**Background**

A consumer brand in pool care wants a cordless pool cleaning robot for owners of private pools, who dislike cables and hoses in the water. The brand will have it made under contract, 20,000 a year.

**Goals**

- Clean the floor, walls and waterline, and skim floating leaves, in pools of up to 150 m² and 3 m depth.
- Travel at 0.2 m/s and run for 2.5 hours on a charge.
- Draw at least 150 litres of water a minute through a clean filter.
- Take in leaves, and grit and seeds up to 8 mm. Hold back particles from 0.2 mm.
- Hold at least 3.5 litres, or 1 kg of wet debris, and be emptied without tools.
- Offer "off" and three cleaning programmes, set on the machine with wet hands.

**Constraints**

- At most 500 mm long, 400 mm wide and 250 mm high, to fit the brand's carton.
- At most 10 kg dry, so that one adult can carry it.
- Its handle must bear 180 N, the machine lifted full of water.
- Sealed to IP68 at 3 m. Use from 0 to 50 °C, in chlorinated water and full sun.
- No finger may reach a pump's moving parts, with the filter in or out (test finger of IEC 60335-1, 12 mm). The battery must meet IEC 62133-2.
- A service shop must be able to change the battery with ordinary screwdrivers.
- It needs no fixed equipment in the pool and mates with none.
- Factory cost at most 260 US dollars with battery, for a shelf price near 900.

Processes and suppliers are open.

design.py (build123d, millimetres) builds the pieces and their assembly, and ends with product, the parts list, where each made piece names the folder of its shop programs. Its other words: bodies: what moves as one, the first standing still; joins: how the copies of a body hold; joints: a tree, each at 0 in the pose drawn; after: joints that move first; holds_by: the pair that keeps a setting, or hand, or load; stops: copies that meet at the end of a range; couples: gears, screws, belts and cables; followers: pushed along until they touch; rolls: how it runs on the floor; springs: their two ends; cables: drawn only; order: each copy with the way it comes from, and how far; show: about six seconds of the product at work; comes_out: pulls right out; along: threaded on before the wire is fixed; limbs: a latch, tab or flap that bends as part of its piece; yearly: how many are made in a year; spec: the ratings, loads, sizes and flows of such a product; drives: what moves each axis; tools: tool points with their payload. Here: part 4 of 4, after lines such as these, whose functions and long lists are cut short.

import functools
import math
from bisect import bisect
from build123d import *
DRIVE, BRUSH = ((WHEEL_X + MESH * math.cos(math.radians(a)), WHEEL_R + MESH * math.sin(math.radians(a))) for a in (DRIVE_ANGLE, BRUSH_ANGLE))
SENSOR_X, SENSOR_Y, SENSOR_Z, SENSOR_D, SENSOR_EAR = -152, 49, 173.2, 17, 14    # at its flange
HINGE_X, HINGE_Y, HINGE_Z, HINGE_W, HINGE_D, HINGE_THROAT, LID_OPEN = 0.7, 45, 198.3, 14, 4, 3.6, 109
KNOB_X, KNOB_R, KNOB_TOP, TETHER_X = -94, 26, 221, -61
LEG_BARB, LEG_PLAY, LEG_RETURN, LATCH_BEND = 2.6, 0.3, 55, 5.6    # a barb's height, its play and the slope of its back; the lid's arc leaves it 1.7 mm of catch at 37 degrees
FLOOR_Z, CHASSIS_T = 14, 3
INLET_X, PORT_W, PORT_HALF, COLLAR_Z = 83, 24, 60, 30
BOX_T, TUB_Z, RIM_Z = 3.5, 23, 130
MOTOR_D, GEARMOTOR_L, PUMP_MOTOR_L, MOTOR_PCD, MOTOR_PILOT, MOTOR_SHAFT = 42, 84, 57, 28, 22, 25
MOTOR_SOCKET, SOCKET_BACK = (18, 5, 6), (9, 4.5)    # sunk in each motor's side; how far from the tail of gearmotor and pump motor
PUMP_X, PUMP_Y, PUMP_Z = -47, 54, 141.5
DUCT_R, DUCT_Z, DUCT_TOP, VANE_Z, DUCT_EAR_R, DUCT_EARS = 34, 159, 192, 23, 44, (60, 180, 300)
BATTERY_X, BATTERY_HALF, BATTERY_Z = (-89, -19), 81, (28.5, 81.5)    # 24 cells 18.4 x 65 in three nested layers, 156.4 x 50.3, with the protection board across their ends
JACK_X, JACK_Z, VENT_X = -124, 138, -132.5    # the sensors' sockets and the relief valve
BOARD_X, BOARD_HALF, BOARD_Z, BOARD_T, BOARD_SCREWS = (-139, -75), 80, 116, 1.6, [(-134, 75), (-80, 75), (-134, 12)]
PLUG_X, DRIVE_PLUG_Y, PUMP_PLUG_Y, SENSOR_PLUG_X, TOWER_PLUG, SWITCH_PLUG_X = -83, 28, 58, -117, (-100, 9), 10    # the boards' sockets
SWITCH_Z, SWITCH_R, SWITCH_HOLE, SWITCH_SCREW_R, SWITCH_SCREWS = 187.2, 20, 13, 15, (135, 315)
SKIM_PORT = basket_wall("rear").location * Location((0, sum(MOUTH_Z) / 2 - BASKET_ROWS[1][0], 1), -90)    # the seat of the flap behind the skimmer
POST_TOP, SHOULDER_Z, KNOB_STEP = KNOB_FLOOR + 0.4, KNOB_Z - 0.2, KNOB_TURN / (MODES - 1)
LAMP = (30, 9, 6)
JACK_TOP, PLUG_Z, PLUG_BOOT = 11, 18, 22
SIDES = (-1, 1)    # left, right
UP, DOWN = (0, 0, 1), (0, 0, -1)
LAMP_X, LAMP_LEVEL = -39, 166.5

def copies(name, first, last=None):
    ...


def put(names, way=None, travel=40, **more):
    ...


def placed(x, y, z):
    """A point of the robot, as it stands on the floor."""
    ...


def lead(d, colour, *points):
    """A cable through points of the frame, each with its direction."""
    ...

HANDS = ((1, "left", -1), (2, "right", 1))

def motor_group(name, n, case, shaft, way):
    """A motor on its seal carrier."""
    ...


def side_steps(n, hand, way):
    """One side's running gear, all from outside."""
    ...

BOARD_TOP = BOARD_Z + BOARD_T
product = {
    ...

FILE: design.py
    # Supply: battery 22.2 V (25.2 V full), 4.2 A mean and 10 A peak, by XT30 to the main board's 15 A fuse; charging 25.2 V 5 A from the socket, through two diodes side by side.
    # Rails on the main board: 3.3 V 0.1 A (buck, always on) to controller, IMU, Hall switches and RS485; behind a 50 A load switch, 22.2 V to four three-phase bridges
    # and 12 V 0.5 A (buck) to sensors, lamps and the motors' Hall encoders.
    # Each gearmotor (0.9 A, 2 A peak) and each pump motor (1.6 A, 2.5 A peak) has its own DRV8313 bridge, commutated in six steps, and one 8-core lead: three phases and its Hall encoder.
    # A shunt under each bridge gives the controller that motor's current: it limits it, and stops all drives at a jam, or within a second when the pumps run in air.
    # The switch board's four Hall switches go by a 6-core lead to the controller; "off" opens the load switch, which leaves about 0.1 mA. There are no brakes and no stop button.
    # Each ultrasonic sensor's lead carries 12 V, RS485 and the lamp's data line from a socket of the sealed cover, and branches at the sensor to its lamp.
    # The leads lie in loops, so that they can be plugged while the cover or the shell is held above its place, and the main board 50 mm off the cover.
    "cables": [
        lead(5, "red", ((BATTERY_X[0], 0, 62), (-1, 0, 0)), ((-122, 0, 62), (-1, 0, 0)), ((-139, 0, 79), UP), ((-122, 0, 96), (1, 0, 0)), ((-100, 0, 94), (1, 0, 0)), ((PLUG_X, 0, 111), UP), ((PLUG_X, 0, BOARD_Z), UP)),
        *[cable for way in SIDES for cable in (
            lead(4.5, "black", ((DRIVE[0] - 17.6, way * 23, DRIVE[1] + 11.4), (-0.3, way * 0.8, 0.5)), ((-131, way * 54, 99), (0, way, 0.1)), ((-113, way * 73, 101), (1, 0, 0)), ((-94, way * 58, 97), (0.2, -way, -0.3)),
                 ((-89, way * 43, 93), (0.3, -way, 0)), ((PLUG_X, way * DRIVE_PLUG_Y, 109), UP), ((PLUG_X, way * DRIVE_PLUG_Y, BOARD_Z), UP)),
            lead(4.5, "black", ((PUMP_X - MOTOR_D / 2 + MOTOR_SOCKET[2], way * PUMP_Y, 89), (-1, 0, 0)), ((PLUG_X, way * PUMP_PLUG_Y, 110), UP), ((PLUG_X, way * PUMP_PLUG_Y, BOARD_Z), UP)),
            lead(3, "grey", ((JACK_X, way * SENSOR_Y, RIM_Z), DOWN), ((JACK_X, way * 58.5, 120.5), (0, way, 0)), ((-112, way * 72, 121), (1, 0, 0)), ((-101, way * 72, 121), (1, 0, 0)), ((-89.5, way * 60.5, 121), (0, -way, 0)),
                 ((-101, way * SENSOR_Y, 120.5), (-1, 0, 0)), ((SENSOR_PLUG_X, way * SENSOR_Y, BOARD_TOP + 1.6), (-1, 0, -0.1))),
            lead(3.2, "black", ((SENSOR_X + 10, way * SENSOR_Y, SENSOR_Z + 1), (1, 0, 0)), ((-118, way * 49, 172), (1, 0, -0.1)), ((-103, way * 66, 162), (0, way, -0.5)), ((-101, way * 100, 150), (0, way, -0.1)),
                 ((-112.5, way * 112, 151), (-1, 0, 0.1)), ((JACK_X, way * 100, 154), (0, -way, 0.1)), ((JACK_X, way * (SENSOR_Y + PLUG_BOOT), JACK_Z + PLUG_Z), (0, -way, 0))),
            lead(2.5, "black", ((SENSOR_X + 10, way * (SENSOR_Y + 5), SENSOR_Z - 3), (1, 0, 0)), ((-122, way * 72, 166), (0.6, way * 0.8, 0)), ((-92, way * 101, 163), (1, way * 0.6, 0)),
                 ((-72, way * 116, 164), (1, way * 0.7, 0.2)), ((LAMP_X - LAMP[0] / 2, way * 124.5, 169), (1, 0, 0))))],
        lead(3.5, "grey", ((KNOB_X + SWITCH_PLUG_X, 0, SWITCH_Z), DOWN), ((KNOB_X + SWITCH_PLUG_X, 0, 180), DOWN), ((-84, 11, 163), (-0.4, 0.9, -0.3)), ((-110, 6, 156), (0, -1, -0.1)), ((-103, -9, 142), (0.3, 0.1, -0.9)),
             ((TOWER_PLUG[0], -TOWER_PLUG[1], 125), DOWN), ((TOWER_PLUG[0], -TOWER_PLUG[1], BOARD_TOP), DOWN)),
        lead(4, "red", ((KNOB_X, 0, POST_TOP - 13), DOWN), ((KNOB_X, 0, 186), DOWN), ((-93, -11, 166), (0.5, -0.6, -0.6)), ((-75, 5, 150), (-0.3, 1, 0)), ((-97, 13, 139), (-0.5, -0.6, -0.7)),
             ((*TOWER_PLUG, 127), DOWN), ((*TOWER_PLUG, BOARD_TOP), DOWN)),
    ],
    "order": [
        put("Chassis-1"), put(copies("Weep mesh", 1, 2), UP, 130), put(copies("Drain flap", 1, 2), DOWN, 12), put(copies("Centre support", 1, 2), DOWN, 60), put(copies("Support screw", 1, 4), DOWN, 15),
        {"group": "skimmer", "steps": [put("Skimmer mouth-1"), put("Skimmer gate-1", (1, 0, 0), 15), *[put(f"Gate pin-{n}", (0, way, 0), 20) for n, _, way in HANDS]]},
        put("@skimmer", (1, 0, 0)), put(copies("Skimmer screw", 1, 2), (1, 0, 0), 20),
        *[motor_group(f"{hand} drive", n, f"Gearmotor-{n}", f"Gearmotor shaft-{n}", (0, way, 0)) for n, hand, way in HANDS],
        *[motor_group(f"{hand} pump", n + 2, f"Pump motor-{n}", f"Pump shaft-{n}", UP) for n, hand, _ in HANDS],
        {"group": "knob", "steps": [put("Mode knob-1"), put("Magnet-1", DOWN, 10), put("Detent spring-1", DOWN, 16), put("Detent ball-1", DOWN, 10)]},
        {"group": "cover", "steps": [put("Sealed cover-1"), put("Switch board-1", DOWN, 80), put(copies("Switch board screw", 1, 2), DOWN, 80), put("@knob", UP, 25), put("Charging socket-1", UP, 25),
                                     put(["@left pump", "@right pump"], UP, 90), put(copies("Carrier screw", 9, 16), UP), put(copies("Sensor socket", 1, 2), UP, 20), put("Main board-1", DOWN, 50),
                                     put(copies("Board screw", 1, 6), DOWN, 20)]},
        {"group": "unit", "steps": [put("Tub-1"), put(["Desiccant-1", "Battery-1"], UP, 120), put("Battery pad-1", UP, 60),
                                    *[step for n, hand, way in HANDS for step in (put(f"@{hand} drive", (0, way, 0), 100), put(copies("Carrier screw", 4 * n - 3, 4 * n), (0, way, 0), 20))],
                                    put("Gasket-1", UP, 10), put("@cover", UP, 60), put(copies("Rim screw", 1, 16), UP, 20), put("Relief valve-1", UP, 20),
                                    put(copies("Impeller", 1, 2), UP, 20), put(copies("Impeller screw, thread lock", 1, 2), UP, 25),
                                    put(copies("Pump duct", 1, 2), UP), put(copies("Duct screw", 1, 6), UP, 50)]},
        put([*copies("Body float", 1, 2), "Nose float-1"], UP, 100), put("@unit", UP, 150), put(copies("Tub screw", 1, 4), DOWN, 15),
        # each mesh lies in the mould and its frame is moulded over it
        {"group": "basket cover", "steps": [put("Top filter mesh-1"), put("Basket cover-1", UP, 20)]},
        {"group": "basket", "steps": [put(["Front filter mesh-1", *copies("Side filter mesh", 1, 2), "Rear filter mesh-1"]), put("Basket-1", DOWN, 160), put("Inlet flap-1", UP, 140),
                                      put("Skimmer flap-1", path=[[round(12 * v, 2) for v in Plane(SKIM_PORT).z_dir], [0, 0, 90]]), put("@basket cover", UP, 25)]},
        put("@basket", UP, 130),
        {"group": "visor", "steps": [put("Visor-1"), put("Sensor bezel-1", (-1, 0, 0), 30), put(copies("Ultrasonic sensor", 1, 2), (1, 0, 0), 25), put(copies("Sensor screw", 1, 4), (1, 0, 0), 20)]},
        {"group": "lid", "steps": [put("Lid-1"), put("Latch-1", UP, 40)]},
        {"group": "top cover", "steps": [put("Top cover-1"), put("Grille-1", DOWN)]},
        {"group": "top", "steps": [put("Shell-1"), *[put(f"{hand.title()} light strip-1", path=[[0, -4 * way, 0], [0, 0, -80]]) for _, hand, way in HANDS],
                                   put("@visor", path=[[2.5, 0, -0.2], [0, 0, -80]]), *[put(f"Lamp-{n}", path=[[0, -3 * way, -1], [0, 0, -70]]) for n, _, way in HANDS],
                                   put("@lid", UP, turn={"at": placed(HINGE_X, 0, HINGE_Z), "axis": [0, -1, 0], "angle": 12}), put("Crown float-1", UP), put("@top cover", UP),
                                   put(copies("Cover screw", 1, 6), DOWN, 70), put("Handle trim-1", DOWN, 20), put(copies("Trim screw", 1, 4), DOWN, 25)]},
        put("Brow float-1", UP, 30), put(copies("Sensor plug", 1, 2), UP, 10),    # the plugs hang on the sensors' leads, from the top that is held above
        put("@top", UP, 120), put(copies("Front shell screw", 1, 2), DOWN, 140), put(copies("Rear shell screw", 1, 2), UP, 60), put("Socket cap-1", UP, 25),
        *side_steps(*HANDS[0]), *side_steps(*HANDS[1]),
    ],
    "show": [
        {"move": {"mode": 60}, "seconds": 0.6}, {"light": True, "seconds": 0.2}, {"move": {"left pump": 720, "right pump": 720, "inlet flap": 50}, "seconds": 0.4},
        {"move": {"left wheel": 360, "right wheel": 360, "left pump": 4320, "right pump": 4320}, "seconds": 2.2, "steady": True},
        {"move": {"latch": LATCH_BEND, "inlet flap": 0}, "seconds": 0.3}, {"move": {"lid": LID_OPEN}, "seconds": 1}, {"move": {"basket": 160, "skimmer": 60}, "seconds": 1.4},
    ],
    "spec": {
        "size": [452, 363, 226],
        "grams": 9000,
        "loads": [{"on": "Shell-1", "newtons": 180, "way": [0, 0, 1], "at": placed(205, 0, 150)}],    # lifted by its handle, full of water
        # with debris as far as the basket, then filtered and through the ducts' finger guards
        "flows": [{"of": "water", "bar": 0.05, "in": placed(INLET_X, 0, FLOOR_Z + 1), "out": placed(INLET_X, 0, 100), "open": {"inlet flap": 70}, "bore": 10},
                  *[{"of": "water", "bar": 0.05, "in": placed(INLET_X, 0, FLOOR_Z + 1), "out": placed(PUMP_X + 15, way * PUMP_Y + 12, DUCT_TOP - 1), "open": {"inlet flap": 70}, "bore": 5} for way in SIDES]],
        "volts": 22.2, "watts": 92, "run_hours": 2.5, "ip": 68, "depth_m": 3, "use": "outdoor, wet", "celsius": [0, 50],
    },
}
